We keep losing jobs from builders of large gearboxes, wind turbine parts and machine frames, because nobody near them can measure parts of that size. I want us to build a large bridge coordinate measuring machine for their measuring halls, about 25 a year. It has to cover 3,000 mm across, 4,500 mm along and 2,000 mm up, scanning as well as touching single points. The parts come by crane, up to 15 t, 2.8 m wide and 1.9 m high. Each axis should travel at 300 mm/s. The probe must carry 600 g of styli, sometimes on an extension hanging 1,200 mm down, with about 1 N of contact force.

The halls are tight: at most 8.5 m long, 4.5 m wide and 6.1 m high for the whole machine, and no more than 9 t without its control cabinet. The floor is plain concrete, level to about 5 mm, and nobody will pay for a new foundation. Expect 18 to 26 °C. There is 230 V single phase, 3 kW at most, and workshop air at 6 bar if you want it. Length error should stay within 10 µm plus 10 µm per metre. Our controls people would like the first natural frequency above 20 Hz, so that it doesn't ring while scanning.

Building one should cost us no more than €300,000, bought parts included. We are a machine builder with our own welding and sheet-metal shop. The saw takes bars up to 6 m. We can get long welded frames ground, but none of our mills reaches anywhere near that length. Everything is put together by a small crew, so don't plan on tooling that only pays at thousands a year.

**Design reasoning**

## What the part and the hall demand

A 15 t part needs a clear floor and an open side for the crane. Contact is only 1 N, so stiffness and temperature set the sizes, not strength. The cases that count:

- **Yaw.** The carriage stands at the far end of the bridge while the bridge accelerates.
- **Ram fully down.** The stylus tip is 2.47 m below the lower guide.
- **Warming.** A 3.57 m bridge that is 4 K warmer than the floor grows 3,570 × 11.5e-6 × 4 = 0.16 mm.
- **Runaway.** Each axis meets its stop at 300 mm/s. On Y that is ½ × 1,900 × 0.3² = 85 J.

## Two low walls instead of a table

| Layout | At the brief's limits | Verdict |
|---|---|---|
| Granite table, 3.2 × 6 × 0.6 m | 11.5 m³ × 2.9 = 33 t | over 9 t |
| Closed runways with rails at 2.5 m | side plates alone add about 5 t | over 9 t |
| Low walls, rails at 0.9 m, bridge on legs | 7.9 t | chosen |

The hall floor carries the part. The walls are welded steel boxes, because cast or granite walls 7 m long would strain the cost aim at 25 a year. Side plates are 15.9 mm thick. With a design load of 9 kN at mid-span (the bridge puts about 7 kN there), the left wall (I = 3.8e9 mm⁴, 5.84 m between feet) bends 0.05 mm, which the error map can take out.

Bars stop at 6,000 mm, the saw's limit, and the butt-welded side plates run on past them. No mill here can cut a locating shoulder that long. The rail seats are therefore ground plain and the rails aligned optically.

Each wall stands on four M30 × 1.5 jack screws in anchored feet. They can lower it 10 mm. Raising it 5 mm leaves 25 mm of thread.

## One driven leg, one that gives way

Driving both sides would hold the bridge better against yaw. It would also need a second rack and motor and a wider left wall. The cost aim decides for one drive, and the right leg must then hold the yaw alone.

At rated force the bridge accelerates at 2,700 / 1,900 = 1.4 m/s². With the carriage far left, the yaw moment is 1.4 × 2,600 kg·m = 3.6 kN·m. Ball blocks 1,100 mm apart take it as pairs of 3.3 kN. The leg is a closed box of 12.7 mm plate, 300 × 625 mm. Slit from top to bottom, it would lose its torsional stiffness about 700-fold. Each broad side therefore has only one window, at the motor, and two 120 mm hand holes.

The left leg is slim and stands on a spring-steel blade 4.76 mm thick with 25 mm free. When the bridge grows 0.16 mm, the rail sees about 31 N and 5 N·m. A rigid foot would give about 110 N and 90 N·m. Under 9 kN the blade carries 9,000 / (80 × 4.76) = 24 MPa.

## Beam and ram: stiffness for a micrometre machine

The beam is a hot-finished steel tube, 400 × 200 × 16 mm. The 210 kg carriage and ram bend it 2,060 × 3,530³ / (48 × 210,000 × 3.69e8) = 0.02 mm. Aluminium of the same section would bend three times as much.

The ram is 80 × 80 × 10 mm. Its own bending below the lower frame at full reach, in µm per newton:

| Ram material | Bending | Remark |
|---|---|---|
| Aluminium | 31 | too soft for scanning |
| Steel | 10 | 2.5 times heavier than ceramic |
| Silicon carbide | 5 | dear, but chosen |

Rails on the ram would add weight and ball noise just above the probe. Sixteen porous air pads in two frames 455 mm apart guide it instead. Eight are set by studs, and the eight opposite are sprung with 190 N each. The frames sit on the mast's foot, right in front of the carriage. The mast above them carries the drive, the sheaves and the tower, and does not guide the ram.

## Drives for 300 mm/s

A 40 mm ball screw for Y would have 5.2 m free and whirl near 360 rpm, even clamped at both ends. At a 40 mm lead it needs 450 rpm. Y therefore has a helical rack with a sprung split pinion. X and Z are short enough for screws.

| Axis | Drive | Rated force |
|---|---|---|
| Y | 3.2 N·m, 20:1, pinion 42.4 mm | 3.2 × 20 × 0.9 / 0.0212 = 2,700 N |
| X | 1.27 N·m, 3:1 gearbox, 2:1 belt, screw 40 × 40 | 1.27 × 6 × 0.84 × 2π / 0.040 = 1,000 N |
| Z | 1.27 N·m, 2:1 belt, screw 32 × 25 | 1.27 × 2 × 0.87 × 2π / 0.025 = 550 N |

A 32.5 kg counterweight on two ropes inside the mast balances the ram. Z then only accelerates about 65 kg and its own turning screw, and 550 N is ample. Every axis motor has a power-off brake. Paired bearings hold both ends of each screw against tilting. Free to tilt, the Z screw (core taken as 28 mm, 2.19 m long) would whirl at about 710 rpm, and it turns at 720.

## How the pieces are made at 25 a year

| Pieces | Material | Process and what it asks |
|---|---|---|
| Walls, leg cores | steel S235 | laser and saw, weld, stress-relieve, then grind seats; sniped ribs, hand holes |
| Beam tube | steel S355 | saw, weld; seats ground last |
| Carriage, nut brackets, bearing frames | aluminium 6061 | milled |
| Mast, skirts, slot rails | aluminium 6063 | extruded, sawn, drilled |
| Wall panels | steel DC01, 1.52 mm | laser, fold, powder |
| Folded moving covers | aluminium 5052, 1.9 mm | laser, fold |
| End caps | ABS | thermoformed; draft and 20 mm rounds |
| Bearing housings, sheave axles | steel C45 | turned |
| Stylus plate | stainless 420 | turned, milled, hardened |

Injection moulds for the caps would never pay back at this volume. Rails, rack, screws, motors, ram, pads, scales, bellows and the scanning head are bought.

## Measuring truly between 18 and 26 °C

Each wall has its own scale, so skew is measured and not assumed. X and Z have one each. Ten temperature sensors sit by the scales and on the structure. Every read head is screwed from the open side of its slide through a spacer, so it can be aligned and changed on the machine.

## Cables, air and access

The power socket, the main signal socket and the air coupling sit on the right wall's outer rear face. The left wall has a signal socket of its own on its inner face. Cables and one 6 mm air hose run in a trough between the Y rails, up the driven leg, along the beam and to the mast. The chains have radii of 100, 70 and 48 mm, at least 7.5 times their thickest cable. Bellows ends hold by hook-and-loop tape and lift off by hand. On the right wall that lays open the rack drive with its 2,700 N, so there the ends must be held by screwed strips that take a tool to open, and the lower edges by guides along the wall, or they could be lifted in between.

## Building it in the hall

1. Set out the feet and drill their anchors, lower the walls onto them, level them and tighten the nuts.
2. Fit the saddle with its drive, the shoe and both legs, then the covers of walls and legs.
3. Build carriage, mast and ram onto the beam at floor level.
4. Lift the beam onto one pin a leg, square it and bolt it. Then ream a second pin on the driven side.
5. Lay cables, fit the beam's covers and the tower, then the probe. Map the errors with a laser.

## Check against the brief

| Target | Verdict |
|---|---|
| 3,000 × 4,500 × 2,000 mm | met; the lowest point is 192 mm above the floor, so low features need the part on blocks |
| Part 2.8 m wide, 1.9 m high, 15 t | met: 3,150 mm between skirts, stylus rises to 2,192 mm, floor carries the part |
| 8.5 × 4.5 × 6.1 m | met once assembled: 7.72 × 4.01 × 5.54 m; **missed** during assembly, as lowering each tower section over the mast briefly needs about 6.3 m. The half shells must instead close round the mast from both sides and the lid go on last, which leaves some screws in sight |
| 9 t | met: 7.9 t, estimated |
| 300 mm/s | met by the drives; screw whirl, estimated at 585 rpm on X (runs at 450) and 890 on Z (runs at 720), to be tested |
| 600 g, 1,200 mm extension, 1 N | met: the seat tips at (120 − 9) N × 15.5 mm = 1.7 N·m, or 1.4 N at 1,200 mm; a thin margin, so scanning on the extension must accelerate gently. On it the tip rises only to 1,110 mm and cannot pass over a 1.9 m part |
| Floor level to 5 mm | met |
| 230 V, 3 kW | to be tested: rated at 3 kW, with no margin. All axes at peak and full speed take 3.9 × 0.3 / 0.9 + 1.5 × 0.3 / 0.84 + 1.6 × 0.3 / 0.87 = 2.4 kW at the motor shafts, before losses in motors and amplifiers |
| Length error at 18 to 26 °C | to be tested on the first machine, also with 15 t on the floor between the walls |
| First mode above 20 Hz | **missed**: yaw is estimated at 5.4 Hz with the carriage at the slim leg, 6.2 Hz in the middle |
| €300,000 | not costed; welded walls, one Y drive and covers without injection moulds serve it |

The low yaw mode is the price of the single drive, and moves need a jerk limit tuned to it. Can your controls people live with 5.4 Hz and gentler scanning, or shall we work out a second Y drive, with a wider left wall and a stiffer left leg, at more cost and weight? Whether that reaches 20 Hz is still to be worked out. With the ram fully out, the tip gives an estimated 8 µm per newton, pads and frames included, so probe bending must be calibrated.

The model below still has the taped wall bellows, the tower that is lowered from above and the single Y drive. I won't release it until the first two are changed, and the left wall and leg also wait for your answer on the yaw.

design.py (build123d, millimetres) builds the pieces and their assembly, and ends with product, the parts list, where each made piece names the folder of its shop programs. Its other words: bodies: what moves as one, the first standing still; joins: how the copies of a body hold; joints: a tree, each at 0 in the pose drawn; couples: gears, screws, belts and cables; cables: drawn only; order: each copy with the way it comes from, and how far; show: about six seconds of the product at work; stands: false if it is held, hung or bolted down; mounted: what a wall, door or bench holds; slings: cloth or cord fast to two bodies; bends: pressed aside as the other moves; yearly: how many are made in a year; spec: the ratings, loads, sizes and flows of such a product; drives: what moves each axis; tools: tool points with their payload; unit: two parts of one bought reducer or screw; tolerances: datums, sizes and fits that matter, by piece. Part 1 of 5:

FILE: design.py
"""Large bridge coordinate measuring machine, measuring range 3000 x 4500 x 2000.

Two welded walls carry the bridge on ball guides (Y), driven by rack and pinion. The carriage runs along the bridge's
beam (X). It guides the counterweighted ceramic ram (Z) in air bearings, and carries the mast for the ram's drive.
X and Z have a servo motor, a toothed belt and a ball screw; every axis has a linear scale. The ram holds a scanning
head with three small slides of its own.
"""

import math
from collections import namedtuple
from functools import cache

from build123d import *


# ---------------------------------------------------------------- Stock and standards

PLATE_3, PLATE_5, PLATE_6, PLATE_10, PLATE_13, PLATE_16, PLATE_19, PLATE_38, PLATE_51 = 3.04, 4.76, 6.35, 9.53, 12.7, 15.88, 19.05, 38.1, 50.8
PANEL_SHEET, PANEL_BEND = 1.52, 2  # steel wall panels: thickness, inside radius
SKIN, SKIN_BEND = 1.9, 3  # aluminium covers of all that moves
SEAM = 12  # open joint between covers
PITCH = {3: 0.5, 4: 0.7, 5: 0.8, 6: 1, 8: 1.25, 10: 1.5, 12: 1.75, 16: 2}
TAP_DRILL = {3: 2.5, 4: 3.3, 5: 4.2, 6: 5, 8: 6.8, 10: 8.5, 12: 10.2, 16: 14}
CLEARANCE = {3: 3.4, 4: 4.5, 5: 5.5, 6: 6.6, 8: 9, 10: 11, 12: 13.5, 16: 17.5}
COARSE = {4: 4.8}  # ISO 273 coarse, in plastic covers
CAP, BUTTON, SUNK, GRUB, TAPPING = "ISO4762", "ISO7380", "ISO10642", "ISO4026", "TAPPING"
HEADS = {  # head diameter, head height, key
    CAP: {3: (5.5, 3, 2.5), 4: (7, 4, 3), 5: (8.5, 5, 4), 6: (10, 6, 5), 8: (13, 8, 6), 10: (16, 10, 8), 12: (18, 12, 10), 16: (24, 16, 14)},
    BUTTON: {4: (7.6, 2.2, 2.5), 5: (9.5, 2.75, 3), 8: (14, 4.4, 5)},
    SUNK: {5: (11.2, 3.1, 3)},
    TAPPING: {3.9: (7.4, 3.2, 2.5)},
}
LEAD_IN = 0.5
PRESS = 0.01  # interference of a bearing's rings
KMK_4 = (26, 32, 9)  # face, diameter and height of a lock nut with its own locking insert
WIDE_WASHER = (6.4, 18, 1.6)  # ISO 7093, M6
DOWEL, SMALL_DOWEL, DOWEL_FIT = (12, 50), (8, 20), 0.02  # reamed so much under in the one piece, and over in the one set down on it
DOWEL_LEAD_IN, DIAMOND_LAND = 1, 3
PULL_THREAD, PULL_DOWEL_SEAT = (6, 12), 30  # thread of an ISO 8735 pin, and depth of its blind hole

# Profile rail guides, to the common catalogue sizes
Guide = namedtuple("Guide", "width height pitch sink_d sink block_width block_height block_length under across along m thread")
GUIDE_45 = Guide(45, 38, 105, 20, 17, 86, 70, 139, 9.5, 60, 60, 10, 18)
GUIDE_35 = Guide(34, 29, 80, 14, 12, 70, 55, 112, 9.5, 50, 50, 8, 12)
GUIDE_30 = Guide(28, 26, 80, 14, 12, 60, 45, 97, 6, 40, 40, 8, 12)
RUNNING = 0.03

# Servo motors with the standard 60 and 80 flanges, two of them with a planetary gearbox so long, and HTD 5M belt stages
Motor = namedtuple("Motor", "flange length pilot nose circle m ear shaft shaft_length key gear ratio")
MOTOR_400 = Motor(60, 160, 50, 3, 70, 5, 7, 14, 30, 5, gear=0, ratio=1)
X_GEARMOTOR = MOTOR_400._replace(length=215, gear=55, ratio=3)
Y_GEARMOTOR = Motor(80, 285, 70, 18, 90, 6, 10, 22, 64, 6, gear=110, ratio=20)
MOTOR_SLOT, NUT_BAR_WIDTH = 6, 12
Stage = namedtuple("Stage", "small large belt small_hub large_hub")
SHORT_STAGE = Stage(20, 40, 350, 28, 38)
BELT_PITCH, BELT_WIDTH, BELT_BACK, BELT_PLANE = 5, 15, 1.7, 29
GROOVE_D, GROOVE_SINK, PULLEY_FACE, PULLEY_HUB = 3.2, 0.6, 17, 20

# ---------------------------------------------------------------- Travel

X_TRAVEL, Y_TRAVEL, Z_UP, Z_DOWN, PROBE_TRAVEL = 1500, 2250, 500, 1500, 2

# Past the end of its travel a slide covers a switch from the side, and then meets a buffer that bears its energy at full speed:
# 85 J on Y, 17 J on X and 8 J on Z. gap runs from the end of travel to the buffer's seat
Stop = namedtuple("Stop", "gap d length m stud")
Y_STOP, SHORT_STOP = Stop(70, 50, 50, 10, 15), Stop(30, 30, 25, 6, 10)
SWITCH_M, SWITCH_LENGTH, SWITCH_GAP, SWITCH_PAST = 12, 45, 2, 5  # gap to the slide; axis past the end of travel
SWITCH_ARM, SWITCH_BASE, SWITCH_WIDTH, SWITCH_STAND = 82, 30, 36, 16  # the bracket, and its arm's distance from the slide

# ---------------------------------------------------------------- Walls

Wall = namedtuple("Wall", "x half end panels foot_x plate_top top lean crease nose taper cap_wall grooves")
RIGHT_WALL = Wall(x=1847, half=225, end=3525, panels=(1595, 1930, 1930, 1595), foot_x=185, plate_top=1050, top=1325, lean=35,
                  crease=1058, nose=(190, 335, 305), taper=42, cap_wall=3.1, grooves=((-92, 1040), (0, 1235), (92, 1040)))
LEFT_WALL = Wall(x=-1722, half=130, end=3140, panels=(1930, 2420, 1930), foot_x=105, plate_top=1046, top=1055, lean=0,
                 crease=780, nose=(160, 262, 232), taper=22, cap_wall=3.0, grooves=((0, 960),))
WALLS = (RIGHT_WALL, LEFT_WALL)
SKIRT_BOTTOM, SKIRT_KNEE, SKIRT_TOP, SKIRT_OUT, SKIRT_WALL = 95, 195, 250, 32, 3
PANEL_BOTTOM, PANEL_TOP, PANEL_FLANGE, PANEL_TAB = 244, 972, 18, 33
PANEL_JOGGLE = 1910  # the longest top flange, behind the band
WALL_TOP, BAND_HEIGHT, BAND_WIDTH, BAND_WALL = 1055, 80, 55, 5
BAND_RIB, BAND_RIB_HEIGHT = (44, 48), 15  # guides the bellows from inside
LIP_WIDTH, LIP_THICK, LIP_SLIT = 92, 4, 24
SEAL_FOOT, SEAL_THICK, SEAL_RISE = 15, 1.5, 6  # two rubber blades meet over the slit like a roof
PLOUGH_HALF, PLOUGH_Y, PLOUGH_TOP, PLOUGH_FOOT = 4, (41, 58, 100), 1056, (36, 6)  # parts the blades ahead of the flexure
CAP_GAP, CAP_LAND, CAP_ROUND, CAP_DRAFT, CAP_FLARE = 1, 30, 20, 2.6, 120
CAP_GROOVE_R, CAP_GROOVE_DEPTH, CAP_GROOVE_BOTTOM = 40, 6, 220
CAP_SCREW_Y, CAP_SCREW_Z = 12, (380, 580, 780, 980)
BELLOWS_BOTTOM, BELLOWS_PLEAT, BELLOWS_FOLDS, BELLOWS_CLOTH = 1058, 38, 80, 1.5

CORE_INSET = 40  # from the panels to the inside of the side plates
STAND_OFF = CORE_INSET - PLATE_16
SIDE_BOTTOM, FLOOR_BAR_Z, FLOOR_BAR_THICK = 130, 140, 30
BAR_LENGTH = 6000  # the longest bar that the saw takes; the side plates run on past it
RAIL_SEAT_Z, RAIL_BAR_THICK, RAIL_BAR_WIDTH = 900, 55, 130
RAIL_BAR_Z = RAIL_SEAT_Z - RAIL_BAR_THICK
DECK_Z, DECK_THICK, TROUGH_WALL = 645, 10, 12
RIB_COUNT, RIB_PITCH, RIB_SNIPE = 7, 975, 25
HAND_HOLE, HAND_HOLE_Z = (480, 300, 60), 460
FOOT_Y, FOOT_D, FOOT_THICK, FOOT_BOSS_D, FOOT_BOSS_Z = 2920, 180, 18, 80, 42
ANCHOR_R, ANCHOR_HOLE, ANCHOR_WASHER = 65, 22, (40, 3)  # a foot shifts by 3 to meet its jack screw
JACK_M, JACK_PITCH, JACK_HEX, JACK_HEX_HEIGHT, JACK_SPIGOT_D, JACK_SPIGOT, JACK_NUT = 30, 1.5, 46, 26, 24, 14, 15
FOOT_BAR_WIDTH, FOOT_BAR_THICK, FOOT_BAR_OVER = 100, 30, 32
SOCKET_Y, STOP_BUTTON_Y, SOCKET_Z, AIR_Y, AIR_M = (3140, 3260), 3380, 700, 3200, 16
INNER_BUTTON_Y, INNER_SOCKET_Y, INNER_BUTTON_Z = 2760, 2840, 760  # on the left wall's inner face, beyond the stylus's reach
SOCKET_FLANGE, SOCKET_HOLES, SOCKET_CUT = (43, 113, 5), (32, 103), (35, 82)  # size 16B rectangular connector

# ---------------------------------------------------------------- Y axis

Y_RAIL_X, Y_RAIL_HOLES, Y_BLOCK_Y = 130, 56, 550
LEFT_RAIL_HOLES, LEFT_BLOCK_Y = 64, 140
SADDLE_Z, SADDLE_THICK, SADDLE_WIDTH, SADDLE_LENGTH = RAIL_SEAT_Z + GUIDE_45.block_height, 37.5, 350, 1250
SADDLE_TOP = SADDLE_Z + SADDLE_THICK
RACK_MODULE, RACK_HELIX, PINION_TEETH, PINION_WIDTH = 2, 19.53, 20, 26  # the common helical rack, 24 x 24
RACK_SIDE, RACK_HOLES, RACK_PITCH, RACK_HOLE_X, RACK_SINK = 24, 38, 125, 8, (11, 7)
RACK_X, PINION_Y = 79, 130  # the rack's back
PINION_DROP, PINION_SHOULDER, PINION_WASHER, SHAFT_THREAD = 68, 28, (9, 28, 3), (8, 19)  # ISO 7094 washer; centre thread to DIN 332-2
PINION_D = PINION_TEETH * RACK_MODULE / math.cos(math.radians(RACK_HELIX))
PINION_X = RACK_X - RACK_SIDE + RACK_MODULE - PINION_D / 2
HOUSING, HOUSING_BOLTS, MOTOR_WINDOW = (130, 190, 20), (48, 75), 88
PEDESTAL_Y, PEDESTAL_THICK = SADDLE_LENGTH / 2 + Y_TRAVEL + Y_STOP.gap, PLATE_51
PEDESTAL_WIDTH, PEDESTAL_FOOT, PEDESTAL_NECK, PEDESTAL_HEIGHT, PEDESTAL_SWITCH_X = 300, 30, 130, 165, 40
TOOLING_X, TOOLING_Z = 30, 40
SHOE_Z, SHOE_THICK, SHOE_WIDTH, SHOE_LENGTH = RAIL_SEAT_Z + GUIDE_35.block_height, 20, 130, 400
JAW_HEIGHT, JAW_STEP, FLEXURE_FREE, FLEXURE_SCREW_Y = 65, 40, 25, 22
SCALE_WIDTH, SCALE_HEIGHT, SCALE_OVER = 18, 6, 50
HEAD_LENGTH, HEAD_HEIGHT, HEAD_TOP, HEAD_HOLES, HEAD_THREAD = 40, 23, 30, 24, 14
Y_SCALE_X, Y_HEAD_Y, LEFT_SCALE_X = -66, 560, 50

# A chain's radius is 7.5 diameters of its thickest cable, or more; rise runs from its last link to the seat of the moving end
Chain = namedtuple("Chain", "width height radius link rise")
CHAIN_SIZES = Y_CHAIN, X_CHAIN, Z_CHAIN = Chain(96, 50, 100, 56, 15), Chain(60, 25, 70, 30, 12), Chain(64, 17, 48, 20, 12)
CHAIN_END, CHAIN_TAB = 40, 5
CHAIN_POST = 60  # keeps the Y chain below the pinion
Y_CHAIN_Y, X_CHAIN_Y, Z_CHAIN_X, Z_CHAIN_TOP = -150, 238, -144, 4750

# ---------------------------------------------------------------- Legs

SADDLE_COVER_HALF, LOUVRE_COUNT, LOUVRE_PITCH, LOUVRE = 505, 5, 42, (440, 6)
LEG_TOP, LEG_HEAD_THICK = 2560, 40
WIDE_HALF_X, WIDE_FOOT_Y, WIDE_HEAD_Y = 190, 458, 373
VENT_ROWS, VENT_PITCH, VENT_Z, VENT, VENT_Y = 6, 195, 1955, (95, 14), (97, 36)
CORE_HALF_X, CORE_HALF_Y, CORE_FOOT_Y, CORE_HEAD_Y = 150, 300, 430, 330
WIDE_HEAD = (366, 680)
LEG_WINDOW, LEG_WINDOW_Z, LEG_HAND_HOLE, LEG_HAND_HOLE_Z = (340, 300, 80), 1265, 120, (1800, 2320)  # to the Y motor, and to the cables above it
PAD_WIDTH, PAD_THICK, PAD_DOWEL_Y, PAD_BOLTS = 90, 30, 400, 45
PAD_X = CORE_HALF_X - PLATE_13 - PAD_WIDTH / 2
Section = namedtuple("Section", "z outer inner half outer_chamfer inner_chamfer")
SLIM_FOOT, SLIM_HEAD = Section(1058, -45, 45, 65, 14, 22), Section(LEG_TOP, -143, 62, 210, 25, 35)
SLIM_SEAM_X, SLIM_SEAM, SLIM_BEND = 8, 4, 8
SLIM_TUBE, SLIM_PLATE, GUSSET = (60, 80, 8), ((-135, 54), 340), (115, 570)
WIDE_PAD, WIDE_PAD_Y, WIDE_PAD_Z, SLIM_PAD, SLIM_PAD_Z = (100, 3.18), 270, 1400, (50, 60), 1150  # hold the shells' lower ends
TAB_WIDTH, TAB_SCREW = 26, 17  # inward flange by which a leg shell hangs on its head plate

# ---------------------------------------------------------------- Beam

COVER_BOTTOM, COVER_CREASE, COVER_TOP = 2570, 2976, 3245
COVER_BOTTOM_Y, COVER_CREASE_Y, COVER_TOP_Y = 365, 400, 280
COVER_SEAMS, COVER_FLANGE, COVER_SCREW = (580, 1650), 33, 335

# The beam's caps. length: from the rim to the end, at the crease; over, under: how far the end draws in to its top and bottom edges;
# facet: the bevel of the lower corners at the bottom edge, which runs out at the crease
BeamCap = namedtuple("BeamCap", "length over under facet")
LEFT_CAP, RIGHT_CAP = BeamCap(250, 4, 26, 30), BeamCap(420, 6, 0, 0)
BEAM_CAP_RIM, BEAM_CAP_WALL, BEAM_CAP_ROUND, BEAM_CAP_DRAFT = COVER_SEAMS[1] + SEAM / 2, 3, 20, 1.5
BEAM_CAP_NOTCH, BEAM_CAP_SCREW_X = 84, (1700, 1820)  # the tower's neck runs into the notch
TOP_SLOT, BOTTOM_SLOT = (-175, 85), (-175, -45)
SLOT_RAIL_WIDTH, SLOT_RAIL_HEIGHT, SLOT_RAIL_LIP, SLOT_RAIL_WALL, SLOT_RAIL_SCREW = 40, 32, (12, 3), 5, 26
FLAT_PLEAT, FLAT_FOLDS, FLAT_CLOTH, FLAT_OVER = 24, 76, 0.8, 10
SOFFIT_Z, SOFFIT_Y = COVER_BOTTOM + SKIN, 358
SOFFIT_SLOT = (8, 5)  # along the beam, for screws that lie up to 3 m apart
LOW_RAIL_Z, HIGH_RAIL_Z = SOFFIT_Z + PLATE_5, COVER_TOP - SKIN - SLOT_RAIL_HEIGHT

RIB_X, RIB_SOFFIT_Y = (580, 1230), 305  # ribs that carry the slot rails and soffits between the bulkheads
GIRDER, GIRDER_Y, GIRDER_Z = (50, 200, 4), -262, 2900  # carries the front ribs, which the ram cuts off from the beam
FRONT_RIB_Y, FRONT_RIB_SCREW = -325, (-275, 200)
TOP_RIB_Y, TOP_RIB_TAIL, RIB_GAP = 280, 150, 4

RAM_Y, RAM_SIDE, RAM_WALL, RAM_BOTTOM, RAM_TOP = -110, 80, 10, 2010, 4780
SLIDE_WIDTH, SLIDE_THICK, SLIDE_TOP = 200, 15, 4915
MAST_WIDTH, MAST_DEPTH, MAST_WALL = 300, 100, 12
CARRIAGE_WIDTH, CARRIAGE_THICK, CARRIAGE_Z = 480, 20, (2645, 3145)
SLIDE_Y = RAM_Y + RAM_SIDE / 2
MAST_Y = -25
CARRIAGE_Y = MAST_Y + MAST_DEPTH
X_SEAT_Y = CARRIAGE_Y + CARRIAGE_THICK + GUIDE_30.block_height

BEAM_HALF, BEAM_Z, BEAM_TUBE = 1850, 2820, (200, 400, 16)  # hot-finished hollow section
X_BAR_HALF, X_BAR_WIDTH, X_BAR_THICK, X_BAR_Z = 1830, 100, 20, 115
BEAM_Y = X_SEAT_Y + X_BAR_THICK + BEAM_TUBE[0] / 2
BEAM_BOTTOM, BEAM_TOP = BEAM_Z - BEAM_TUBE[1] / 2, BEAM_Z + BEAM_TUBE[1] / 2
BEAM_FOOT_X, BEAM_FOOT, BEAM_BOLT_X, BEAM_BOLT_Y, BEAM_FOOT_CABLE_Y = 1765, (140, 330), 45, (22, 90), 130
BULKHEAD_INSET, BULKHEAD_KNEE, BULKHEAD_SCREW_Z = 11, 150, (2730, 2840, 2950)  # below its knee a bulkhead clears the cap's facets
REAR_BOLT_Y, BOLT_ACCESS = 310, 25  # two more bolts on the driven side, from inside the beam
X_RAIL_Z, X_RAIL_HOLES, X_BLOCK_X, X_SCALE_Z, X_HEAD_X = 130, 44, 190, 2738, 195
X_SCREW_Y, X_SCREW_Z, X_NUT_X, BRACKET_THICK, X_DRIVER_Y = 152, 3085, 200, 40, 165
STOP_ANGLE = (60, 120, 10, 70)
# Paired bearings hold each end of a screw against tilting. The Z nut floats, so its screw is thick enough to run free from end to end
BallScrew = namedtuple("BallScrew", "d lead nut_d nut_length flange_d flange circle")
X_SCREW, Z_SCREW = BallScrew(40, 40, 70, 90, 100, 14, 85), BallScrew(32, 25, 50, 70, 80, 10, 65)
JOURNAL, PULLEY_SEAT, PAIR_D, PAIR_WIDTH, PAIR_RACE = 20, 15, 47, 28, 28.6  # 7204 bearings in pairs
BEARING_NIP = 0.2  # a housing stands so far off its plate, so that its screws clamp the outer rings
BEARING_PILOT, BEARING_FLANGE, BEARING_BODY, BEARING_CIRCLE, BEARING_MOUTH = (56, 3), (84, 14), (60, 31), 71, 40
FLOATING_MOUTH = 50  # at a screw's tail the outer rings slide by 3 either way

# ---------------------------------------------------------------- Tower, ram and probe

TOWER_BOTTOM, TOWER_SECTION, TOWER_HALF, TOWER_FRONT, TOWER_VEE, TOWER_CHAMFER = 3262, 750, 235, -305, 10, 42
SPINE_HALF, SPINE_HEIGHT, TOWER_BAND, TOWER_SCREW = (32, 22), 11, 60, (110, 180)
SPINE_SCREW = (12, 300)  # from inside, through the front edge of each shell
TOWER_VEE_ANGLE = math.degrees(math.atan(TOWER_VEE / (TOWER_HALF - TOWER_CHAMFER)))
MAST_BOTTOM, MAST_TOP, MAST_DOWEL_Z = 2632, SLIDE_TOP + Z_UP + SHORT_STOP.gap, 2700

# Two frames on the mast's foot hold two air pads against each face of the ram. At the front and on the left the pads are set by their studs;
# those opposite are sprung, 190 N each
FRAME_Z, FRAME_THICK, FRAME_INNER, FRAME_OUTER, FRAME_EAR, FRAME_SCREW = (2665, 3120), 40, 60, 95, (140, 20), (120, 10)
AIR_PAD, AIR_PAD_SPREAD, AIR_TEE, HOSE_D, HOSE_AT = (25, 50, 17), 24, (8, 12), 6, (31, 11)
Stud = namedtuple("Stud", "m pitch length")
SET_STUD, SPRUNG_STUD, PAD_NUT = Stud(10, 1, 43), Stud(16, 1.5, 22), (16, 5)
FRAME_TOP = FRAME_Z[1] + FRAME_THICK / 2
SLIDE_BOTTOM = FRAME_TOP + SHORT_STOP.gap + Z_DOWN
Z_HEAD_Z, HEAD_ARM_WIDTH, HEAD_ARM_SCREW = 2760, 36, (9, -6)
SCALE_NOTCH = (24, 50)  # width and reach of the notch for the ram's scale

Z_SCREW_X, Z_NUT_Z, Z_LOW_BEARING, LOW_BRACKET_THICK = 150, 4855, 3258, 25
Z_BRACKET_SCREW_X, Z_BRACKET_SCREW_Z = (60, 88), 11
Z_STOP_X, Z_STOP_Y, PLATE_REACH, RAM_HOLE = 78, -68, 195, 86
TOP_COLLAR, LOW_COLLAR, COLLAR_WALL = (215, 3208, 3258), (110, 2535), 4
WEIGHT, WEIGHT_Z, WEIGHT_GUIDE, WEIGHT_PLAY = (260, 60, 260), 3300, 10, 0.5  # 32.5 kg, as the ram with its chain and styli
ROPE_D, ROPE_X, TERMINAL = 3, 10, (8, 30)
SHEAVE_D, SHEAVE_RIM, SHEAVE_WIDTH, SHEAVE_HEIGHT = 64, 68, 36, 38
AXLE_D, AXLE_COLLAR, AXLE_LENGTH, SHEAVE_BEARING = 12, 16, 42, (28, 8, 17.1)  # 6001 bearings
PROBE_SIDE, PROBE_LENGTH, PROBE_CHAMFER, PROBE_FLANGE, PROBE_SPIGOT = 85, 190, 7, 14, 36
PROBE_TOP = RAM_BOTTOM - PROBE_FLANGE
STYLUS_PLATE, PLATE_RIM, PLATE_CONE, PLATE_THREAD, CUBE, STYLUS_LENGTH = 29, 5, 48, 10, 20, 70
RECEIVER_D, RECEIVER_THICK, RECEIVER_NECK, RECEIVER_ROOM = 72, 7, (42, 30), 18  # it lies in the head's lower end, with the plate's rim
SEAT_BALL, SEAT_CIRCLE, SEAT_GAP = 5, 62, 0.2  # three balls in V-grooves locate the stylus plate
MAGNET, MAGNET_GAP, SEAT_RECESS = (35, 29), 0.1, (40, 4, 3)  # diameter, depth and lead-in of the recess that centres the plate
CLOCK_PIN, CLOCK_PIN_R, CLOCK_HOLE = (6, 7), 29, 6.5  # a tapered pin lets the plate on one way round only
SEAT_GROOVE, SEAT_RELIEF = (4, 2.5), (1.587, 0.3)  # length and depth of a groove; ball mill that rounds its root, and how much deeper
CUBE_Z = PROBE_TOP - PROBE_LENGTH + PLATE_RIM - STYLUS_PLATE - CUBE / 2

# ---------------------------------------------------------------- Boards and cable ways

BOARD, BOARD_HOLES, BOARD_SPACER, PLUG_HEIGHT = (110, 76, 1.6), (100, 66), 6, 7
PLUGS = {"trunk": (0, -26), "head 1": (-30, 27), "head 2": (-8, 27), "switch 1": (14, 27), "switch 2": (30, 27),
         "sensor 1": (-44, 12), "sensor 2": (-44, 0), "sensor 3": (-44, -12), "sensor 4": (-32, -26)}
SENSOR = (20, 10, 4)
CABLE_HOLE, SADDLE_CABLE_X, SADDLE_CABLE_Y, HEAD_CABLE_X, HEAD_CABLE_Y = 25, (-32, 0, 32), -45, 100, (185, 230, 275)
SHOE_CABLE_Y, SENSOR_WINDOW_Y, CARRIAGE_CABLE_X = 52, 128, 195
RAM_CABLE_Y, RAM_LEAD, RAM_SENSOR_Z = -129, (-24, -120), 2110
Y_LANES = {"Y motor": (-36, 9), "air": (-25, HOSE_D), "earth": (-17, 5), "X motor": (-7, 9), "Z motor": (4, 9), "bridge": (15, 7), "carriage": (25, 7), "probe": (34, 6)}  # place, diameter
X_LANES = {"earth": -20, "air": -13, "probe": -5, "carriage": 4, "Z motor": 15}
CLAMP, CLAMP_Y, CLAMP_SCREW_X = (108, 20, 40), 2850, 48
BUSH_BORE, BUSH_FLANGE, GLAND_M = 22, (30, 1.5), 16
LUG_THICK, LUG_REACH, LUG_BARREL = 2, 22, 7

# ---------------------------------------------------------------- Patterns and places

UP, DOWN, TURNED = Rot(0, 0, 0), Rot(180, 0, 0), Rot(0, 0, 180)
RIGHT, LEFT, FRONT, BACK = Rot(0, 90, 0), Rot(0, -90, 0), Rot(90, 0, 0), Rot(-90, 0, 0)
SIDES = (UP, TURNED)


def both(*values, about=0):
    return [about + side * v for v in values for side in (-1, 1)]


def row(count, pitch, about=0):
    return [about + pitch * (k - (count - 1) / 2) for k in range(count)]


def spots(way, x=0, y=0, z=0):
    """Places that look the given way, at every combination of the coordinates."""
    xs, ys, zs = ([v] if isinstance(v, (int, float)) else v for v in (x, y, z))
    return [Pos(a, b, c) * way for a in xs for b in ys for c in zs]


def bolt_circle(d, count, z=0, way=UP):
    return [Rot(0, 0, 360 * (k + 0.5) / count) * Pos(d / 2, 0, z) * way for k in range(count)]


def within(frames, places):
    return [frame * place for frame in frames for place in places]


def frame(origin, x_dir, z_dir):
    return Plane(origin, x_dir, z_dir).location


def inside(wall):
    return wall.half - CORE_INSET


def panel_middles(wall):
    return [sum(wall.panels[:k]) + width / 2 - wall.end for k, width in enumerate(wall.panels)]


def on_faces(wall, ys, inset=0):
    """Places on both faces of a wall, with x pointing out of it."""
    return [Pos(wall.x + side * (wall.half - inset), y, 0) * way for side, way in ((1, UP), (-1, TURNED)) for y in ys]


def cap_screws(wall):
    """Square to the drafted rim of a wall's cap, which touches the end plate's outer edge."""
    x = wall.half + (PLATE_19 - CAP_SCREW_Y) * math.tan(math.radians(CAP_DRAFT))
    return [at for side, way in ((1, RIGHT), (-1, LEFT)) for at in spots(Rot(0, 0, side * CAP_DRAFT) * way, side * x, CAP_SCREW_Y, CAP_SCREW_Z)]


def tip_d(teeth):
    return teeth * BELT_PITCH / math.pi - 1.14


def centres(stage):
    straight, step = stage.belt - (stage.large + stage.small) * BELT_PITCH / 2, (stage.large - stage.small) * BELT_PITCH / math.pi
    return (straight + math.sqrt(straight**2 - 2 * step**2)) / 4


def chain_span(size):
    """From the floor on which a chain lies to the seat of its moving end."""
    return 2 * size.radius + size.height + size.rise


def nut_bars(motor):
    return spots(DOWN, 0, both(motor.circle / math.sqrt(8)), -PLATE_13)


def air_pads(*normals):
    """Places on the ram's faces: z points out of the face, and y to the pad's hose, which lies between the frames."""
    return [frame(Vector(0, RAM_Y, z) + Vector(n) * RAM_SIDE / 2, Vector(0, 0, up).cross(Vector(n)), n) * Pos(x, 0, 0)
            for z, up in zip(FRAME_Z, (1, -1)) for n in normals for x in both(AIR_PAD_SPREAD)]


def block_holes(guide, z):
    return spots(UP, both(guide.across / 2), both(guide.along / 2), z)


def rail_holes(guide, count):
    return spots(UP, 0, row(count, guide.pitch), guide.height - guide.sink)


RX, LX = RIGHT_WALL.x, LEFT_WALL.x
BULKHEAD_X = BEAM_HALF + PLATE_13
LEAD_X = (X_BAR_HALF + BEAM_HALF) / 2  # leads pass between the X bars and the bulkheads
MAST_MIDDLE = MAST_Y + MAST_DEPTH / 2
HEAD_PLATE_TOP = MAST_TOP + PLATE_13
JAW_Z = SHOE_Z + SHOE_THICK
FLEXURE_Z = JAW_Z + JAW_HEIGHT + FLEXURE_FREE / 2
SLIM_TUBE_Z = JAW_Z + 2 * JAW_HEIGHT + FLEXURE_FREE
LEG_HEAD_Z = LEG_TOP - LEG_HEAD_THICK
TOWER_Z = [TOWER_BOTTOM + TOWER_SECTION / 2 + k * (TOWER_SECTION + SEAM) for k in range(3)]
SHEAVE_Y = (RAM_Y + SHEAVE_D / 2, MAST_MIDDLE - SHEAVE_D / 2)
SHEAVE_Z = HEAD_PLATE_TOP + SHEAVE_HEIGHT
COVER_MIDDLE = sum(COVER_SEAMS) / 2
COVER_SCREW_X = both(COVER_SCREW, *both(COVER_SCREW, about=COVER_MIDDLE))
Z_CHAIN_LEAD = (Z_DOWN - Z_UP) / 2

# Guide frames: y runs along the rails, z stands on their seat.
Y_GUIDE, LEFT_GUIDE = Pos(RX, 0, RAIL_SEAT_Z), Pos(LX, 0, RAIL_SEAT_Z)
X_GUIDE = frame((0, X_SEAT_Y, BEAM_Z), (0, 0, 1), (0, -1, 0))
Z_GUIDE = frame((RAM_SIDE / 2, RAM_Y, Z_HEAD_Z), (0, 1, 0), (1, 0, 0))
READ_HEADS = [Y_GUIDE * Pos(Y_SCALE_X, Y_HEAD_Y, 0), LEFT_GUIDE * Pos(LEFT_SCALE_X, 0, 0), X_GUIDE * Pos(X_SCALE_Z - BEAM_Z, -X_HEAD_X, 0), Z_GUIDE]
CHAINS = [Pos(RX, Y_CHAIN_Y, DECK_Z), Pos(X_NUT_X + CHAIN_END / 2, X_CHAIN_Y, BEAM_TOP) * Rot(0, 0, -90), Pos(Z_CHAIN_X, MAST_Y, Z_CHAIN_TOP - Z_CHAIN_LEAD) * FRONT]
CHAIN_ENDS = [chain * Pos(0, lead - CHAIN_END / 2, chain_span(size)) for chain, size, lead in zip(CHAINS, CHAIN_SIZES, (0, 0, Z_CHAIN_LEAD))]

# Drive frames: z runs along the screw from the face that carries the motor, x points to the motor.
X_DRIVE = frame((BEAM_HALF, X_SCREW_Y, X_SCREW_Z), (0, 1, 0), (-1, 0, 0))
Z_DRIVE = frame((Z_SCREW_X, RAM_Y, MAST_TOP), (0, -1, 0), (0, 0, -1))
X_TAIL, Z_TAIL = Pos(-BEAM_HALF, X_SCREW_Y, X_SCREW_Z) * RIGHT, Pos(Z_SCREW_X, RAM_Y, Z_LOW_BEARING)
SCREW_ENDS = [X_DRIVE, X_TAIL, Z_DRIVE, Z_TAIL]
Y_MOTOR = Pos(RX + PINION_X, PINION_Y, SADDLE_Z)
SMALL_MOTORS = within([X_DRIVE, Z_DRIVE], [Pos(centres(SHORT_STAGE), 0, 0)])
PEDESTALS = within([Pos(RX, 0, RAIL_SEAT_Z) * side for side in SIDES], [Pos(0, PEDESTAL_Y, 0)])
STOP_ANGLES = within([X_GUIDE * Pos(X_RAIL_Z, 0, 0) * side for side in SIDES], [Pos(0, X_TRAVEL + CARRIAGE_WIDTH / 2 + SHORT_STOP.gap, 0)])
SOCKETS = ([frame((RX + RIGHT_WALL.half - STAND_OFF, y, SOCKET_Z), (0, 1, 0), (1, 0, 0)) for y in (*SOCKET_Y, STOP_BUTTON_Y)]
           + [frame((LX + LEFT_WALL.half - STAND_OFF, y, INNER_BUTTON_Z), (0, 1, 0), (1, 0, 0)) for y in (*both(INNER_BUTTON_Y), INNER_SOCKET_Y)])
LEFT_SIDES = within(spots(UP, both(inside(LEFT_WALL) + PLATE_16 / 2, about=LX)), SIDES)
LEFT_END_PANELS = on_faces(LEFT_WALL, panel_middles(LEFT_WALL)[::2])
SET_PADS, SPRUNG_PADS = air_pads((-1, 0, 0), (0, -1, 0)), air_pads((1, 0, 0), (0, 1, 0))
BOARDS = [Pos(RX, RIGHT_WALL.end, 600) * FRONT, frame((BULKHEAD_X, 20, BEAM_Z), (0, 0, 1), (1, 0, 0)), frame((MAST_WIDTH / 2, MAST_MIDDLE, 4400), (0, 0, 1), (1, 0, 0))]
FEET = [at for wall in WALLS for at in spots(UP, both(wall.foot_x, about=wall.x), both(FOOT_Y))]
PROBE = Pos(0, RAM_Y, PROBE_TOP)
WEIGHT_GUIDES = [Pos(0, MAST_MIDDLE, WEIGHT_Z + WEIGHT[2]), Pos(0, MAST_MIDDLE, WEIGHT_Z) * DOWN]

# The wide leg drops on a round and a diamond pin. Beam, mast and bulkheads each turn on one pin a joint until they stand square, and are then bolted.
LEG_PINS = spots(UP, RX - PAD_X, both(PAD_DOWEL_Y), SADDLE_TOP)
BEAM_PINS = spots(UP, both(BEAM_FOOT_X), BEAM_BOLT_Y[0], LEG_TOP)
# Once the beam stands square, a second pin is reamed in on the driven side, from above through the beam. It keeps the angle in a hard stop
LOCK_PIN = Pos(BEAM_FOOT_X, REAR_BOLT_Y, LEG_TOP)
SMALL_PINS = [Pos(x, BEAM_Y, BEAM_BOTTOM + BEAM_TUBE[2] / 2) * way for x, way in ((BEAM_HALF, RIGHT), (-BEAM_HALF, LEFT))] + spots(FRONT, 0, CARRIAGE_Y, MAST_DOWEL_Z)


# Switch brackets: z looks at the slide that comes, y at the face of it that the switch senses.
SWITCH_BRACKETS = (within(PEDESTALS, spots(FRONT * TURNED, PEDESTAL_SWITCH_X, 0, SADDLE_TOP - RAIL_SEAT_Z + SWITCH_STAND))
                   + within(STOP_ANGLES, spots(FRONT * TURNED, 0, 0, X_SEAT_Y - CARRIAGE_Y + SWITCH_STAND))
                   + [Pos(Z_STOP_X, SLIDE_Y - SWITCH_STAND, FRAME_TOP), Pos(-Z_STOP_X, SLIDE_Y - SWITCH_STAND, MAST_TOP) * Rot(0, 180, 0)])
SWITCHES = [at * Pos(0, 0, stop.gap - SWITCH_PAST) * BACK for at, stop in zip(SWITCH_BRACKETS, [Y_STOP] * 2 + [SHORT_STOP] * 4)]

# Earth studs on wall, saddle, beam and mast; y points along the lead.
LUGS = [frame((RX + inside(RIGHT_WALL), SOCKET_Y[0], SOCKET_Z + 160), (0, 1, 0), (-1, 0, 0)), Pos(RX + Y_LANES["earth"][0], SADDLE_LENGTH / 2 - 50, SADDLE_Z) * DOWN,
        Pos(X_NUT_X + 160, X_CHAIN_Y + X_LANES["earth"], BEAM_TOP) * Rot(0, 0, 90), frame((MAST_WIDTH / 2, MAST_MIDDLE + 25, 3500), (0, -1, 0), (1, 0, 0))]


AT = {
    "Right floor bar": [Pos(RX, 0, FLOOR_BAR_Z)],
    "Left floor bar": [Pos(LX, 0, FLOOR_BAR_Z)],
    "Right rib": spots(UP, RX, row(RIB_COUNT, RIB_PITCH), FLOOR_BAR_Z + FLOOR_BAR_THICK),
    "Left rib": spots(UP, LX, row(RIB_COUNT, RIB_PITCH), FLOOR_BAR_Z + FLOOR_BAR_THICK),
    "Deck": [Pos(RX, 0, DECK_Z)],
    "Bay floor": [Pos(RX, 0, FLOOR_BAR_Z) * side * Pos(0, BAR_LENGTH / 2, 0) for side in SIDES],
    "Trough wall": spots(UP, both(inside(RIGHT_WALL) - RAIL_BAR_WIDTH + TROUGH_WALL / 2, about=RX), 0, DECK_Z),
    "Right rail bar": [Y_GUIDE * Pos(RAIL_BAR_WIDTH / 2 - inside(RIGHT_WALL), 0, 0)],
    "Rack bar": [Y_GUIDE * Pos(inside(RIGHT_WALL) - RAIL_BAR_WIDTH / 2, 0, 0)],
    "Left rail bar": [LEFT_GUIDE],
    "Right side plate": within(spots(UP, both(inside(RIGHT_WALL) + PLATE_16 / 2, about=RX)), SIDES[::-1])[:3],
    "Socket side plate": [Pos(RX + inside(RIGHT_WALL) + PLATE_16 / 2, 0, 0)],
    "Left side plate": LEFT_SIDES[:2],
    "Button side plate": LEFT_SIDES[2:],
    "Right rear plate": [Pos(RX, RIGHT_WALL.end, 0)],
    "Right front plate": [Pos(RX, -RIGHT_WALL.end, 0) * TURNED],
    "Left end plate": [Pos(LX, 0, 0) * side * Pos(0, LEFT_WALL.end, 0) for side in SIDES],
    "Right foot bar": spots(UP, RX, both(FOOT_Y), SIDE_BOTTOM),
    "Left foot bar": spots(UP, LX, both(FOOT_Y), SIDE_BOTTOM),
    "Foot": FEET,
    "Anchor": within(FEET, spots(UP, 0, both(ANCHOR_R), FOOT_THICK)),
    "Jack screw": within(FEET, [Pos(0, 0, FOOT_BOSS_Z)]),
    "Jack nut": within(FEET, [Pos(0, 0, SIDE_BOTTOM - FOOT_BAR_THICK - JACK_NUT)]),
    "Right skirt": on_faces(RIGHT_WALL, both(RIGHT_WALL.end / 2)),
    "Left skirt": on_faces(LEFT_WALL, both(LEFT_WALL.end / 2)),
    "Right band": within(on_faces(RIGHT_WALL, both(RIGHT_WALL.end / 2)), [Pos(0, 0, WALL_TOP) * Rot(0, 180, 0)]),
    "Left band": within(on_faces(LEFT_WALL, both(LEFT_WALL.end / 2)), [Pos(0, 0, WALL_TOP) * Rot(0, 180, 0)]),
    "Lip": within(on_faces(LEFT_WALL, both(LEFT_WALL.end / 2), LEFT_WALL.half), [Pos(LIP_SLIT / 2, 0, LEFT_WALL.plate_top)]),
    "Lip seal": [Pos(LX, 0, LEFT_WALL.plate_top) * side for side in SIDES],
    "Wall panel": on_faces(RIGHT_WALL, panel_middles(RIGHT_WALL)[1:3]) + LEFT_END_PANELS[2:],
    "Front button panel": LEFT_END_PANELS[:1],
    "Rear button panel": LEFT_END_PANELS[1:2],
    "Short panel": on_faces(RIGHT_WALL, panel_middles(RIGHT_WALL)[::-3])[1:],
    "Socket panel": on_faces(RIGHT_WALL, panel_middles(RIGHT_WALL)[3:])[:1],
    "Long panel": on_faces(LEFT_WALL, [0]),
    "Right wall cap": [Pos(RX, 0, 0) * side * Pos(0, RIGHT_WALL.end, 0) for side in SIDES],
    "Left wall cap": [Pos(LX, 0, 0) * side * Pos(0, LEFT_WALL.end, 0) for side in SIDES],
    "Wall bellows": [Pos(RX, 0, BELLOWS_BOTTOM) * side * Pos(0, SADDLE_COVER_HALF, 0) for side in SIDES],
    "Socket": SOCKETS[:1],
    "Signal socket": [SOCKETS[1], SOCKETS[5]],
    "Stop button": SOCKETS[2:5],
    "Air coupling": [SOCKETS[0] * Pos(AIR_Y - SOCKET_Y[0], 0, 0)],

    "Y rail": within([Y_GUIDE], spots(UP, both(Y_RAIL_X))),
    "Y block": within([Y_GUIDE], spots(UP, both(Y_RAIL_X), both(Y_BLOCK_Y))),
    "Left rail": [LEFT_GUIDE],
    "Left block": within([LEFT_GUIDE], spots(UP, 0, both(LEFT_BLOCK_Y))),
    "Y scale": READ_HEADS[:2],
    "X scale": READ_HEADS[2:3],
    "Read head": within(READ_HEADS, [Pos(0, 0, HEAD_TOP)]),
    "Saddle spacer": [READ_HEADS[0] * Pos(0, 0, HEAD_TOP)],
    "Shoe spacer": [READ_HEADS[1] * Pos(0, 0, HEAD_TOP)],
    "Carriage spacer": [READ_HEADS[2] * Pos(0, 0, HEAD_TOP)],
    "Arm spacer": [READ_HEADS[3] * Pos(0, 0, HEAD_TOP)],
    "Y chain": CHAINS[:1],
    "X chain": CHAINS[1:2],
    "Z chain": CHAINS[2:],
    "Y chain end": CHAIN_ENDS[:1],
    "Chain post": CHAIN_ENDS[:1],
    "X chain end": CHAIN_ENDS[1:2],
    "Chain end": CHAIN_ENDS[2:],
    "X chain driver": CHAIN_ENDS[1:2],
    "Chain driver": CHAIN_ENDS[2:],
    "Cable clamp": [Pos(RX, CLAMP_Y, DECK_Z)],
    "Cable bush": spots(UP, [RX + x for x in SADDLE_CABLE_X], SADDLE_CABLE_Y, SADDLE_TOP) + spots(UP, RX + HEAD_CABLE_X, HEAD_CABLE_Y, LEG_TOP),
    "Cable gland": [Pos(0, RAM_CABLE_Y, RAM_TOP + PLATE_13)],
    "Earth lug": LUGS,
    "Pedestal": PEDESTALS,
    "Y buffer": within(PEDESTALS, spots(FRONT, 0, 0, GUIDE_45.block_height + SADDLE_THICK / 2)),
    "Buffer": (within(STOP_ANGLES, spots(FRONT, 0, 0, GUIDE_30.block_height + CARRIAGE_THICK / 2))
               + spots(UP, -Z_STOP_X, Z_STOP_Y, FRAME_TOP) + spots(DOWN, Z_STOP_X, Z_STOP_Y, MAST_TOP)),
    "Switch bracket": SWITCH_BRACKETS,
    "Limit switch": SWITCHES,
    "Switch nut": within(SWITCHES, [UP, Pos(0, 0, -PLATE_3) * DOWN]),
    "Saddle": [Pos(RX, 0, SADDLE_Z)],
    "Drive housing": [Y_MOTOR],
    "Y motor": [Y_MOTOR],
    "Y rotor": [Y_MOTOR],
    "Y gear shaft": [Y_MOTOR],
    "Y pinion": [Y_MOTOR * Pos(0, 0, -PINION_DROP)],
    "Pinion washer": [Y_MOTOR * Pos(0, 0, -PINION_DROP)],
    "Y rack": [Y_GUIDE * Pos(RACK_X - RACK_HOLE_X, PINION_Y, 0)],

    "Leg side": spots(UP, both(CORE_HALF_X - PLATE_13 / 2, about=RX), 0, SADDLE_TOP),
    "Leg web": spots(UP, RX, both(CORE_HALF_Y + PLATE_13 / 2), SADDLE_TOP),
    "Leg pad": [Pos(x, 0, SADDLE_TOP) * side * Pos(0, PAD_DOWEL_Y, 0) for x in both(PAD_X, about=RX) for side in SIDES],
    "Wide leg head": [Pos(RX, 0, LEG_TOP)],
    "Saddle frame": [Pos(RX, 0, 0) * side * Pos(0, SADDLE_COVER_HALF, 0) for side in SIDES],
    "Saddle cover": [Pos(RX, 0, BELLOWS_BOTTOM) * side for side in SIDES],
    "Wide leg outer shell": [Pos(RX, 0, RIGHT_WALL.top)],
    "Wide leg inner shell": [Pos(RX, 0, RIGHT_WALL.top) * TURNED],
    "Wide shell pad": spots(UP, both((CORE_HALF_X + WIDE_HALF_X - SKIN) / 2, about=RX), both(WIDE_PAD_Y), WIDE_PAD_Z),
    "Outer shell pad": [Pos(LX, 0, SLIM_PAD_Z)],
    "Inner shell pad": [Pos(LX, 0, SLIM_PAD_Z)],
    "Shoe": [Pos(LX, 0, SHOE_Z)],
    "Plough": [Pos(LX, 0, JAW_Z) * side for side in SIDES],
    "Jaw": [Pos(LX, 0, JAW_Z), Pos(LX, 0, SLIM_TUBE_Z) * DOWN],
    "Flexure": [Pos(LX, 0, FLEXURE_Z)],
    "Flexure clamp": spots(UP, LX + PLATE_5 / 2, 0, both((FLEXURE_FREE + JAW_STEP) / 2, about=FLEXURE_Z)),
    "Slim leg tube": [Pos(LX, 0, SLIM_TUBE_Z)],
    "Gusset": [Pos(LX, 0, LEG_HEAD_Z) * side * Pos(0, SLIM_TUBE[1] / 2, 0) for side in SIDES],
    "Slim leg head": [Pos(LX, 0, LEG_TOP)],
    "Slim leg outer shell": [Pos(LX, 0, SLIM_FOOT.z)],
    "Slim leg inner shell": [Pos(LX, 0, SLIM_FOOT.z)],
    "Dowel": within(LEG_PINS[:1] + BEAM_PINS, [Pos(0, 0, -DOWEL[1] / 2)]),
    "Diamond pin": within(LEG_PINS[1:], [Pos(0, 0, -DOWEL[1] / 2)]),
    "Pull dowel": [LOCK_PIN * Pos(0, 0, -DOWEL[1] / 2)],
    "Small dowel": within(SMALL_PINS, [Pos(0, 0, -SMALL_DOWEL[1] / 2)]),

    "Beam": [Pos(0, BEAM_Y, BEAM_Z)],
    "Beam foot": spots(UP, both(BEAM_FOOT_X), 0, LEG_TOP),
    "X bar": [X_GUIDE * side * Pos(X_BAR_Z, 0, 0) for side in SIDES],
    "Top rib": spots(UP, both(*RIB_X)),
    "Bottom rib": spots(UP, both(*RIB_X)),
    "Front rib": spots(UP, both(*RIB_X, BEAM_HALF - PLATE_13 / 2)),
    "Front girder": [Pos(0, GIRDER_Y, GIRDER_Z)],
    "X rail": within([X_GUIDE], spots(UP, both(X_RAIL_Z))),
    "X block": within([X_GUIDE], spots(UP, both(X_RAIL_Z), both(X_BLOCK_X))),
    "Stop angle": STOP_ANGLES,
    "Drive bulkhead": [Pos(BEAM_HALF, 0, COVER_BOTTOM)],
    "Tail bulkhead": [Pos(-BULKHEAD_X, 0, COVER_BOTTOM)],
    "X screw": [X_DRIVE],
    "X nut": [Pos(X_NUT_X + BRACKET_THICK / 2, X_SCREW_Y, X_SCREW_Z) * RIGHT],
    "X nut bracket": [Pos(X_NUT_X, X_SCREW_Y, X_SCREW_Z)],
    "Bearing housing": SCREW_ENDS[::2],
    "Floating housing": SCREW_ENDS[1::2],
    "Bearing inner rings": within(SCREW_ENDS, [Pos(0, 0, -BEARING_PILOT[1])]),
    "Bearing outer rings": within(SCREW_ENDS, [Pos(0, 0, -BEARING_PILOT[1])]),
    "Bearing nut": within(SCREW_ENDS, [Pos(0, 0, -BEARING_PILOT[1]) * DOWN]),
    "Screw pulley": within([X_DRIVE, Z_DRIVE], [Pos(0, 0, -BELT_PLANE) * DOWN]),
    "Short belt": within([X_DRIVE, Z_DRIVE], [Pos(0, 0, -BELT_PLANE)]),
    "X motor": SMALL_MOTORS[:1],
    "X rotor": SMALL_MOTORS[:1],
    "X gear shaft": SMALL_MOTORS[:1],
    "Motor": SMALL_MOTORS[1:],
    "Rotor": SMALL_MOTORS[1:],
    "Motor bar": within(SMALL_MOTORS, nut_bars(MOTOR_400)),
    "Motor pulley": within(SMALL_MOTORS, [Pos(0, 0, -BELT_PLANE)]),
    "Slot rail": [Pos(0, TOP_SLOT[0], HIGH_RAIL_Z), Pos(0, TOP_SLOT[1], HIGH_RAIL_Z) * TURNED,
                  Pos(0, BOTTOM_SLOT[0], LOW_RAIL_Z + SLOT_RAIL_HEIGHT) * Rot(0, 180, 0), Pos(0, BOTTOM_SLOT[1], LOW_RAIL_Z + SLOT_RAIL_HEIGHT) * DOWN],
    "Top bellows": [Pos(0, sum(TOP_SLOT) / 2, HIGH_RAIL_Z + SLOT_RAIL_HEIGHT / 2) * side * Pos(TOP_COLLAR[0], 0, 0) for side in SIDES],
    "Bottom bellows": [Pos(0, sum(BOTTOM_SLOT) / 2, LOW_RAIL_Z + SLOT_RAIL_HEIGHT / 2) * side * Pos(LOW_COLLAR[0], 0, 0) for side in SIDES],
    "Front soffit": [Pos(0, 0, SOFFIT_Z)],
    "Rear soffit": [Pos(0, 0, SOFFIT_Z)],
    "Front middle panel": [Pos(0, 0, COVER_BOTTOM)],
    "Rear middle panel": [Pos(0, 0, COVER_BOTTOM)],
    "Front side panel": spots(UP, both(COVER_MIDDLE), 0, COVER_BOTTOM),
    "Rear side panel": spots(UP, both(COVER_MIDDLE), 0, COVER_BOTTOM),
    "Left beam cap": [Pos(-BEAM_CAP_RIM, 0, COVER_BOTTOM) * Rot(0, 0, 90)],
    "Right beam cap": [Pos(BEAM_CAP_RIM, 0, COVER_BOTTOM) * Rot(0, 0, -90)],

    "Carriage": [Pos(0, CARRIAGE_Y, BEAM_Z)],
    "Mast": [Pos(0, MAST_MIDDLE, MAST_BOTTOM)],
    "Mast foot plate": [Pos(0, 0, MAST_BOTTOM)],
    "Mast head plate": [Pos(0, 0, MAST_TOP)],
    "Bearing frame": spots(UP, 0, RAM_Y, FRAME_Z),
    "Set pad": SET_PADS,
    "Sprung pad": SPRUNG_PADS,
    "Pad nut": within(SET_PADS, [Pos(0, 0, FRAME_OUTER - RAM_SIDE / 2)]),
    "Head arm": [Pos(FRAME_OUTER, RAM_Y, FRAME_Z[0])],
    "Z screw": [Z_DRIVE],
    "Z nut": [Pos(Z_SCREW_X, RAM_Y, Z_NUT_Z + BRACKET_THICK / 2)],
    "Z nut bracket": [Pos(Z_SCREW_X, RAM_Y, Z_NUT_Z)],
    "Z bearing bracket": [Z_TAIL],

    "Top collar": [Pos(0, 0, TOP_COLLAR[1])],
    "Ram collar": [Pos(0, RAM_Y, LOW_COLLAR[1])],
    "Wiper": [Pos(0, RAM_Y, LOW_COLLAR[1] + COLLAR_WALL)],
    "Sheave cheek": spots(UP, both((AXLE_LENGTH + PLATE_13) / 2), sum(SHEAVE_Y) / 2, HEAD_PLATE_TOP),
    "Sheave axle": spots(RIGHT, 0, SHEAVE_Y, SHEAVE_Z),
    "Sheave": spots(RIGHT, 0, SHEAVE_Y, SHEAVE_Z),
    "Sheave bearing inner": [Pos(0, y, SHEAVE_Z) * way * Pos(0, 0, SHEAVE_WIDTH / 2 - SHEAVE_BEARING[1]) for y in SHEAVE_Y for way in (LEFT, RIGHT)],
    "Sheave bearing outer": [Pos(0, y, SHEAVE_Z) * way * Pos(0, 0, SHEAVE_WIDTH / 2 - SHEAVE_BEARING[1]) for y in SHEAVE_Y for way in (LEFT, RIGHT)],
    "Sheave spacer": [Pos(0, y, SHEAVE_Z) * way * Pos(0, 0, SHEAVE_WIDTH / 2) for y in SHEAVE_Y for way in (LEFT, RIGHT)],
    "Counterweight": [Pos(0, MAST_MIDDLE, WEIGHT_Z)],
    "Weight guide": WEIGHT_GUIDES,
    "Weight guide washer": within(WEIGHT_GUIDES, spots(UP, both(90), 0, WEIGHT_GUIDE)),
    "Rope terminal": spots(UP, both(ROPE_X), RAM_Y, RAM_TOP + PLATE_13) + spots(UP, both(ROPE_X), MAST_MIDDLE, WEIGHT_Z + WEIGHT[2]),
    "Tower shell": [Pos(0, 0, z) * way for z in TOWER_Z for way in (UP, Rot(0, 180, 0))],
    "Tower spine": spots(UP, 0, 0, TOWER_Z),
    "Tower band": [Pos(0, 0, z + (TOWER_SECTION + SEAM) / 2) * way for z in TOWER_Z[:2] for way in (UP, Rot(0, 180, 0))],
    "Tower lid": [Pos(0, 0, TOWER_Z[2] + TOWER_SECTION / 2)],
    "Slide": [Pos(0, SLIDE_Y, SLIDE_BOTTOM)],
    "Ram": [Pos(0, RAM_Y, RAM_BOTTOM)],
    "Z scale": [Z_GUIDE * Pos(0, (Z_DOWN - Z_UP) / 2, 0)],
    "Ram cap": [Pos(0, RAM_Y, RAM_TOP)],
    "Probe flange": [PROBE],
    "Probe head": [PROBE],
    "Probe Z stage": [PROBE],
    "Probe Y stage": [PROBE],
    "Probe X stage": [PROBE],
    "Magnet": [Pos(0, RAM_Y, CUBE_Z + CUBE / 2 + STYLUS_PLATE - SEAT_RECESS[1] + MAGNET_GAP)],
    "Stylus plate": [Pos(0, RAM_Y, CUBE_Z + CUBE / 2)],
    "Stylus cube": [Pos(0, RAM_Y, CUBE_Z)],
    "Stylus": [Pos(0, RAM_Y, CUBE_Z) * way * Pos(0, 0, CUBE / 2) for way in (DOWN, LEFT, RIGHT, FRONT, BACK)],
    "Junction board": within(BOARDS, [Pos(0, 0, BOARD_SPACER)]),
    "Board spacer": within(BOARDS, spots(UP, both(BOARD_HOLES[0] / 2), both(BOARD_HOLES[1] / 2))),
    "Temperature sensor": (within(READ_HEADS[:1], spots(UP, 0, both(Y_TRAVEL + 2 * SCALE_OVER))) + within(READ_HEADS[2:3], spots(UP, 0, both(X_TRAVEL + 2 * SCALE_OVER)))
                           + [X_GUIDE * Pos(X_BAR_Z - 35, 0, 0)] + spots(RIGHT, RX + CORE_HALF_X, 0, 2440)
                           + [frame(spot, (0, 1, 0), (1, 0, 0)) for spot in ((RAM_WALL - RAM_SIDE / 2, RAM_Y, RAM_SENSOR_Z), (MAST_WIDTH / 2, MAST_MIDDLE, sum(FRAME_Z) / 2))]
                           + within(READ_HEADS[1:2], spots(UP, 0, both(Y_TRAVEL + 2 * SCALE_OVER)))),
}

# Each set of screws: standard, size, length, the grip under the head, and where the heads bear. The pieces take their holes from here.
# Screws, grub screws and rope terminals on what moves or turns are set with medium threadlocker.
Screws = namedtuple("Screws", "kind m length grip places")
MAST_END_SCREWS = (both(MAST_WIDTH / 2 - 30), both((MAST_DEPTH - MAST_WALL) / 2, about=MAST_MIDDLE))
RAM_CORNERS = (both((RAM_SIDE - RAM_WALL) / 2), both((RAM_SIDE - RAM_WALL) / 2, about=RAM_Y))


def head_screws(k, length, grip):
    """From the slide's open side, through a ground spacer, into a read head: it is aligned and changed on the machine."""
    return Screws(CAP, 4, length, grip, within([AT["Read head"][k]], spots(UP, 0, both(HEAD_HOLES / 2), grip)))


SCREWS = {
    "Y rail screw": Screws(CAP, 12, 40, 21, within(AT["Y rail"], rail_holes(GUIDE_45, Y_RAIL_HOLES))),
    "Left rail screw": Screws(CAP, 8, 30, 17, within(AT["Left rail"], rail_holes(GUIDE_35, LEFT_RAIL_HOLES))),
    "X rail screw": Screws(CAP, 8, 30, 14, within(AT["X rail"], rail_holes(GUIDE_30, X_RAIL_HOLES))),
    "Rack screw": Screws(CAP, 6, 30, RACK_SIDE - RACK_SINK[1], within(AT["Y rack"], spots(UP, 0, row(RACK_HOLES, RACK_PITCH), RACK_SIDE - RACK_SINK[1]))),
    "Saddle screw": Screws(CAP, 10, 55, SADDLE_THICK, within(AT["Y block"], block_holes(GUIDE_45, GUIDE_45.block_height + SADDLE_THICK))),
    "Shoe screw": Screws(CAP, 8, 30, SHOE_THICK, within(AT["Left block"], block_holes(GUIDE_35, GUIDE_35.block_height + SHOE_THICK))),
    "Carriage screw": Screws(CAP, 8, 30, CARRIAGE_THICK, within(AT["X block"], block_holes(GUIDE_30, GUIDE_30.block_height + CARRIAGE_THICK))),
    "Bearing frame screw": Screws(CAP, 8, 30, FRAME_EAR[1], spots(FRONT, both(FRAME_SCREW[0]), MAST_Y - FRAME_EAR[1], [z + up for z in FRAME_Z for up in both(FRAME_SCREW[1])])),
    "Saddle head screw": head_screws(0, 90, SADDLE_TOP - RAIL_SEAT_Z - HEAD_TOP),
    "Shoe head screw": head_screws(1, 55, JAW_Z - RAIL_SEAT_Z - HEAD_TOP),
    "Carriage head screw": head_screws(2, 45, X_SEAT_Y - CARRIAGE_Y - HEAD_TOP),
    "Arm head screw": head_screws(3, 45, FRAME_OUTER + PLATE_10 - RAM_SIDE / 2 - HEAD_TOP),
    "Arm screw": Screws(CAP, 5, 20, PLATE_10, within(AT["Head arm"], spots(RIGHT, PLATE_10, both(HEAD_ARM_SCREW[0]), HEAD_ARM_SCREW[1]))),
    "Plough screw": Screws(CAP, 4, 16, PLOUGH_FOOT[1], within(AT["Plough"], spots(UP, both(12), 75, PLOUGH_FOOT[1]))),
    "Chain screw": Screws(SUNK, 5, 12, CHAIN_TAB, within(CHAINS, spots(UP, 0, (12, 32), CHAIN_TAB))),
    "Saddle chain screw": Screws(CAP, 5, 110, CHAIN_POST + SADDLE_THICK, within(CHAIN_ENDS[:1], spots(UP, 0, both(10), CHAIN_POST + SADDLE_THICK))),
    "Driver screw": Screws(CAP, 5, 16, PLATE_6, [at for end, reach in zip(CHAIN_ENDS[1:], (X_CHAIN_Y - X_DRIVER_Y, -Z_CHAIN_X))
                                                 for at in within([end], spots(UP, (0, reach), both(10), PLATE_6))]),
    "Clamp screw": Screws(CAP, 5, 50, CLAMP[2], within(AT["Cable clamp"], spots(UP, both(CLAMP_SCREW_X), 0, CLAMP[2]))),
    "Earth screw": Screws(CAP, 6, 12, LUG_THICK, within(LUGS, [Pos(0, 0, LUG_THICK)])),
    "Switch bracket screw": Screws(CAP, 5, 12, PLATE_3, within(SWITCH_BRACKETS, spots(UP, both(11), 9 - SWITCH_BASE, PLATE_3))),
    "Skirt screw": Screws(BUTTON, 5, 12, SKIRT_WALL, [at for wall in WALLS for at in within(on_faces(wall, row(8, wall.end / 4), STAND_OFF - SKIRT_WALL), spots(RIGHT, z=268))]),
    "Panel screw": Screws(BUTTON, 5, 12, PANEL_SHEET, [at for wall in WALLS for y, width in zip(panel_middles(wall), wall.panels)
                                                      for at in within(on_faces(wall, both(0.3 * width, about=y), STAND_OFF - PANEL_SHEET), spots(RIGHT, z=PANEL_TOP + 20))]),
    "Right band screw": Screws(SUNK, 5, 16, BAND_WALL, within(on_faces(RIGHT_WALL, row(8, RIGHT_WALL.end / 4), CORE_INSET - PLATE_16 / 2), [Pos(0, 0, WALL_TOP)])),
    "Left band screw": Screws(SUNK, 5, 20, BAND_WALL + LIP_THICK, within(on_faces(LEFT_WALL, row(8, LEFT_WALL.end / 4), CORE_INSET - PLATE_16 / 2), [Pos(0, 0, WALL_TOP)])),
    "Right cap screw": Screws(BUTTON, 4, 12, RIGHT_WALL.cap_wall, within(AT["Right wall cap"], cap_screws(RIGHT_WALL))),
    "Left cap screw": Screws(BUTTON, 4, 12, LEFT_WALL.cap_wall, within(AT["Left wall cap"], cap_screws(LEFT_WALL))),
    "Socket screw": Screws(CAP, 4, 16, SOCKET_FLANGE[2], within(SOCKETS, spots(UP, both(SOCKET_HOLES[0] / 2), both(SOCKET_HOLES[1] / 2), SOCKET_FLANGE[2]))),
    "Board screw": Screws(CAP, 3, 16, BOARD_SPACER + BOARD[2], within(AT["Board spacer"], [Pos(0, 0, BOARD_SPACER + BOARD[2])])),
    "Pedestal bolt": Screws(CAP, 12, 50, PEDESTAL_FOOT, within(PEDESTALS, spots(UP, both(95, 130), PEDESTAL_THICK / 2, PEDESTAL_FOOT))),
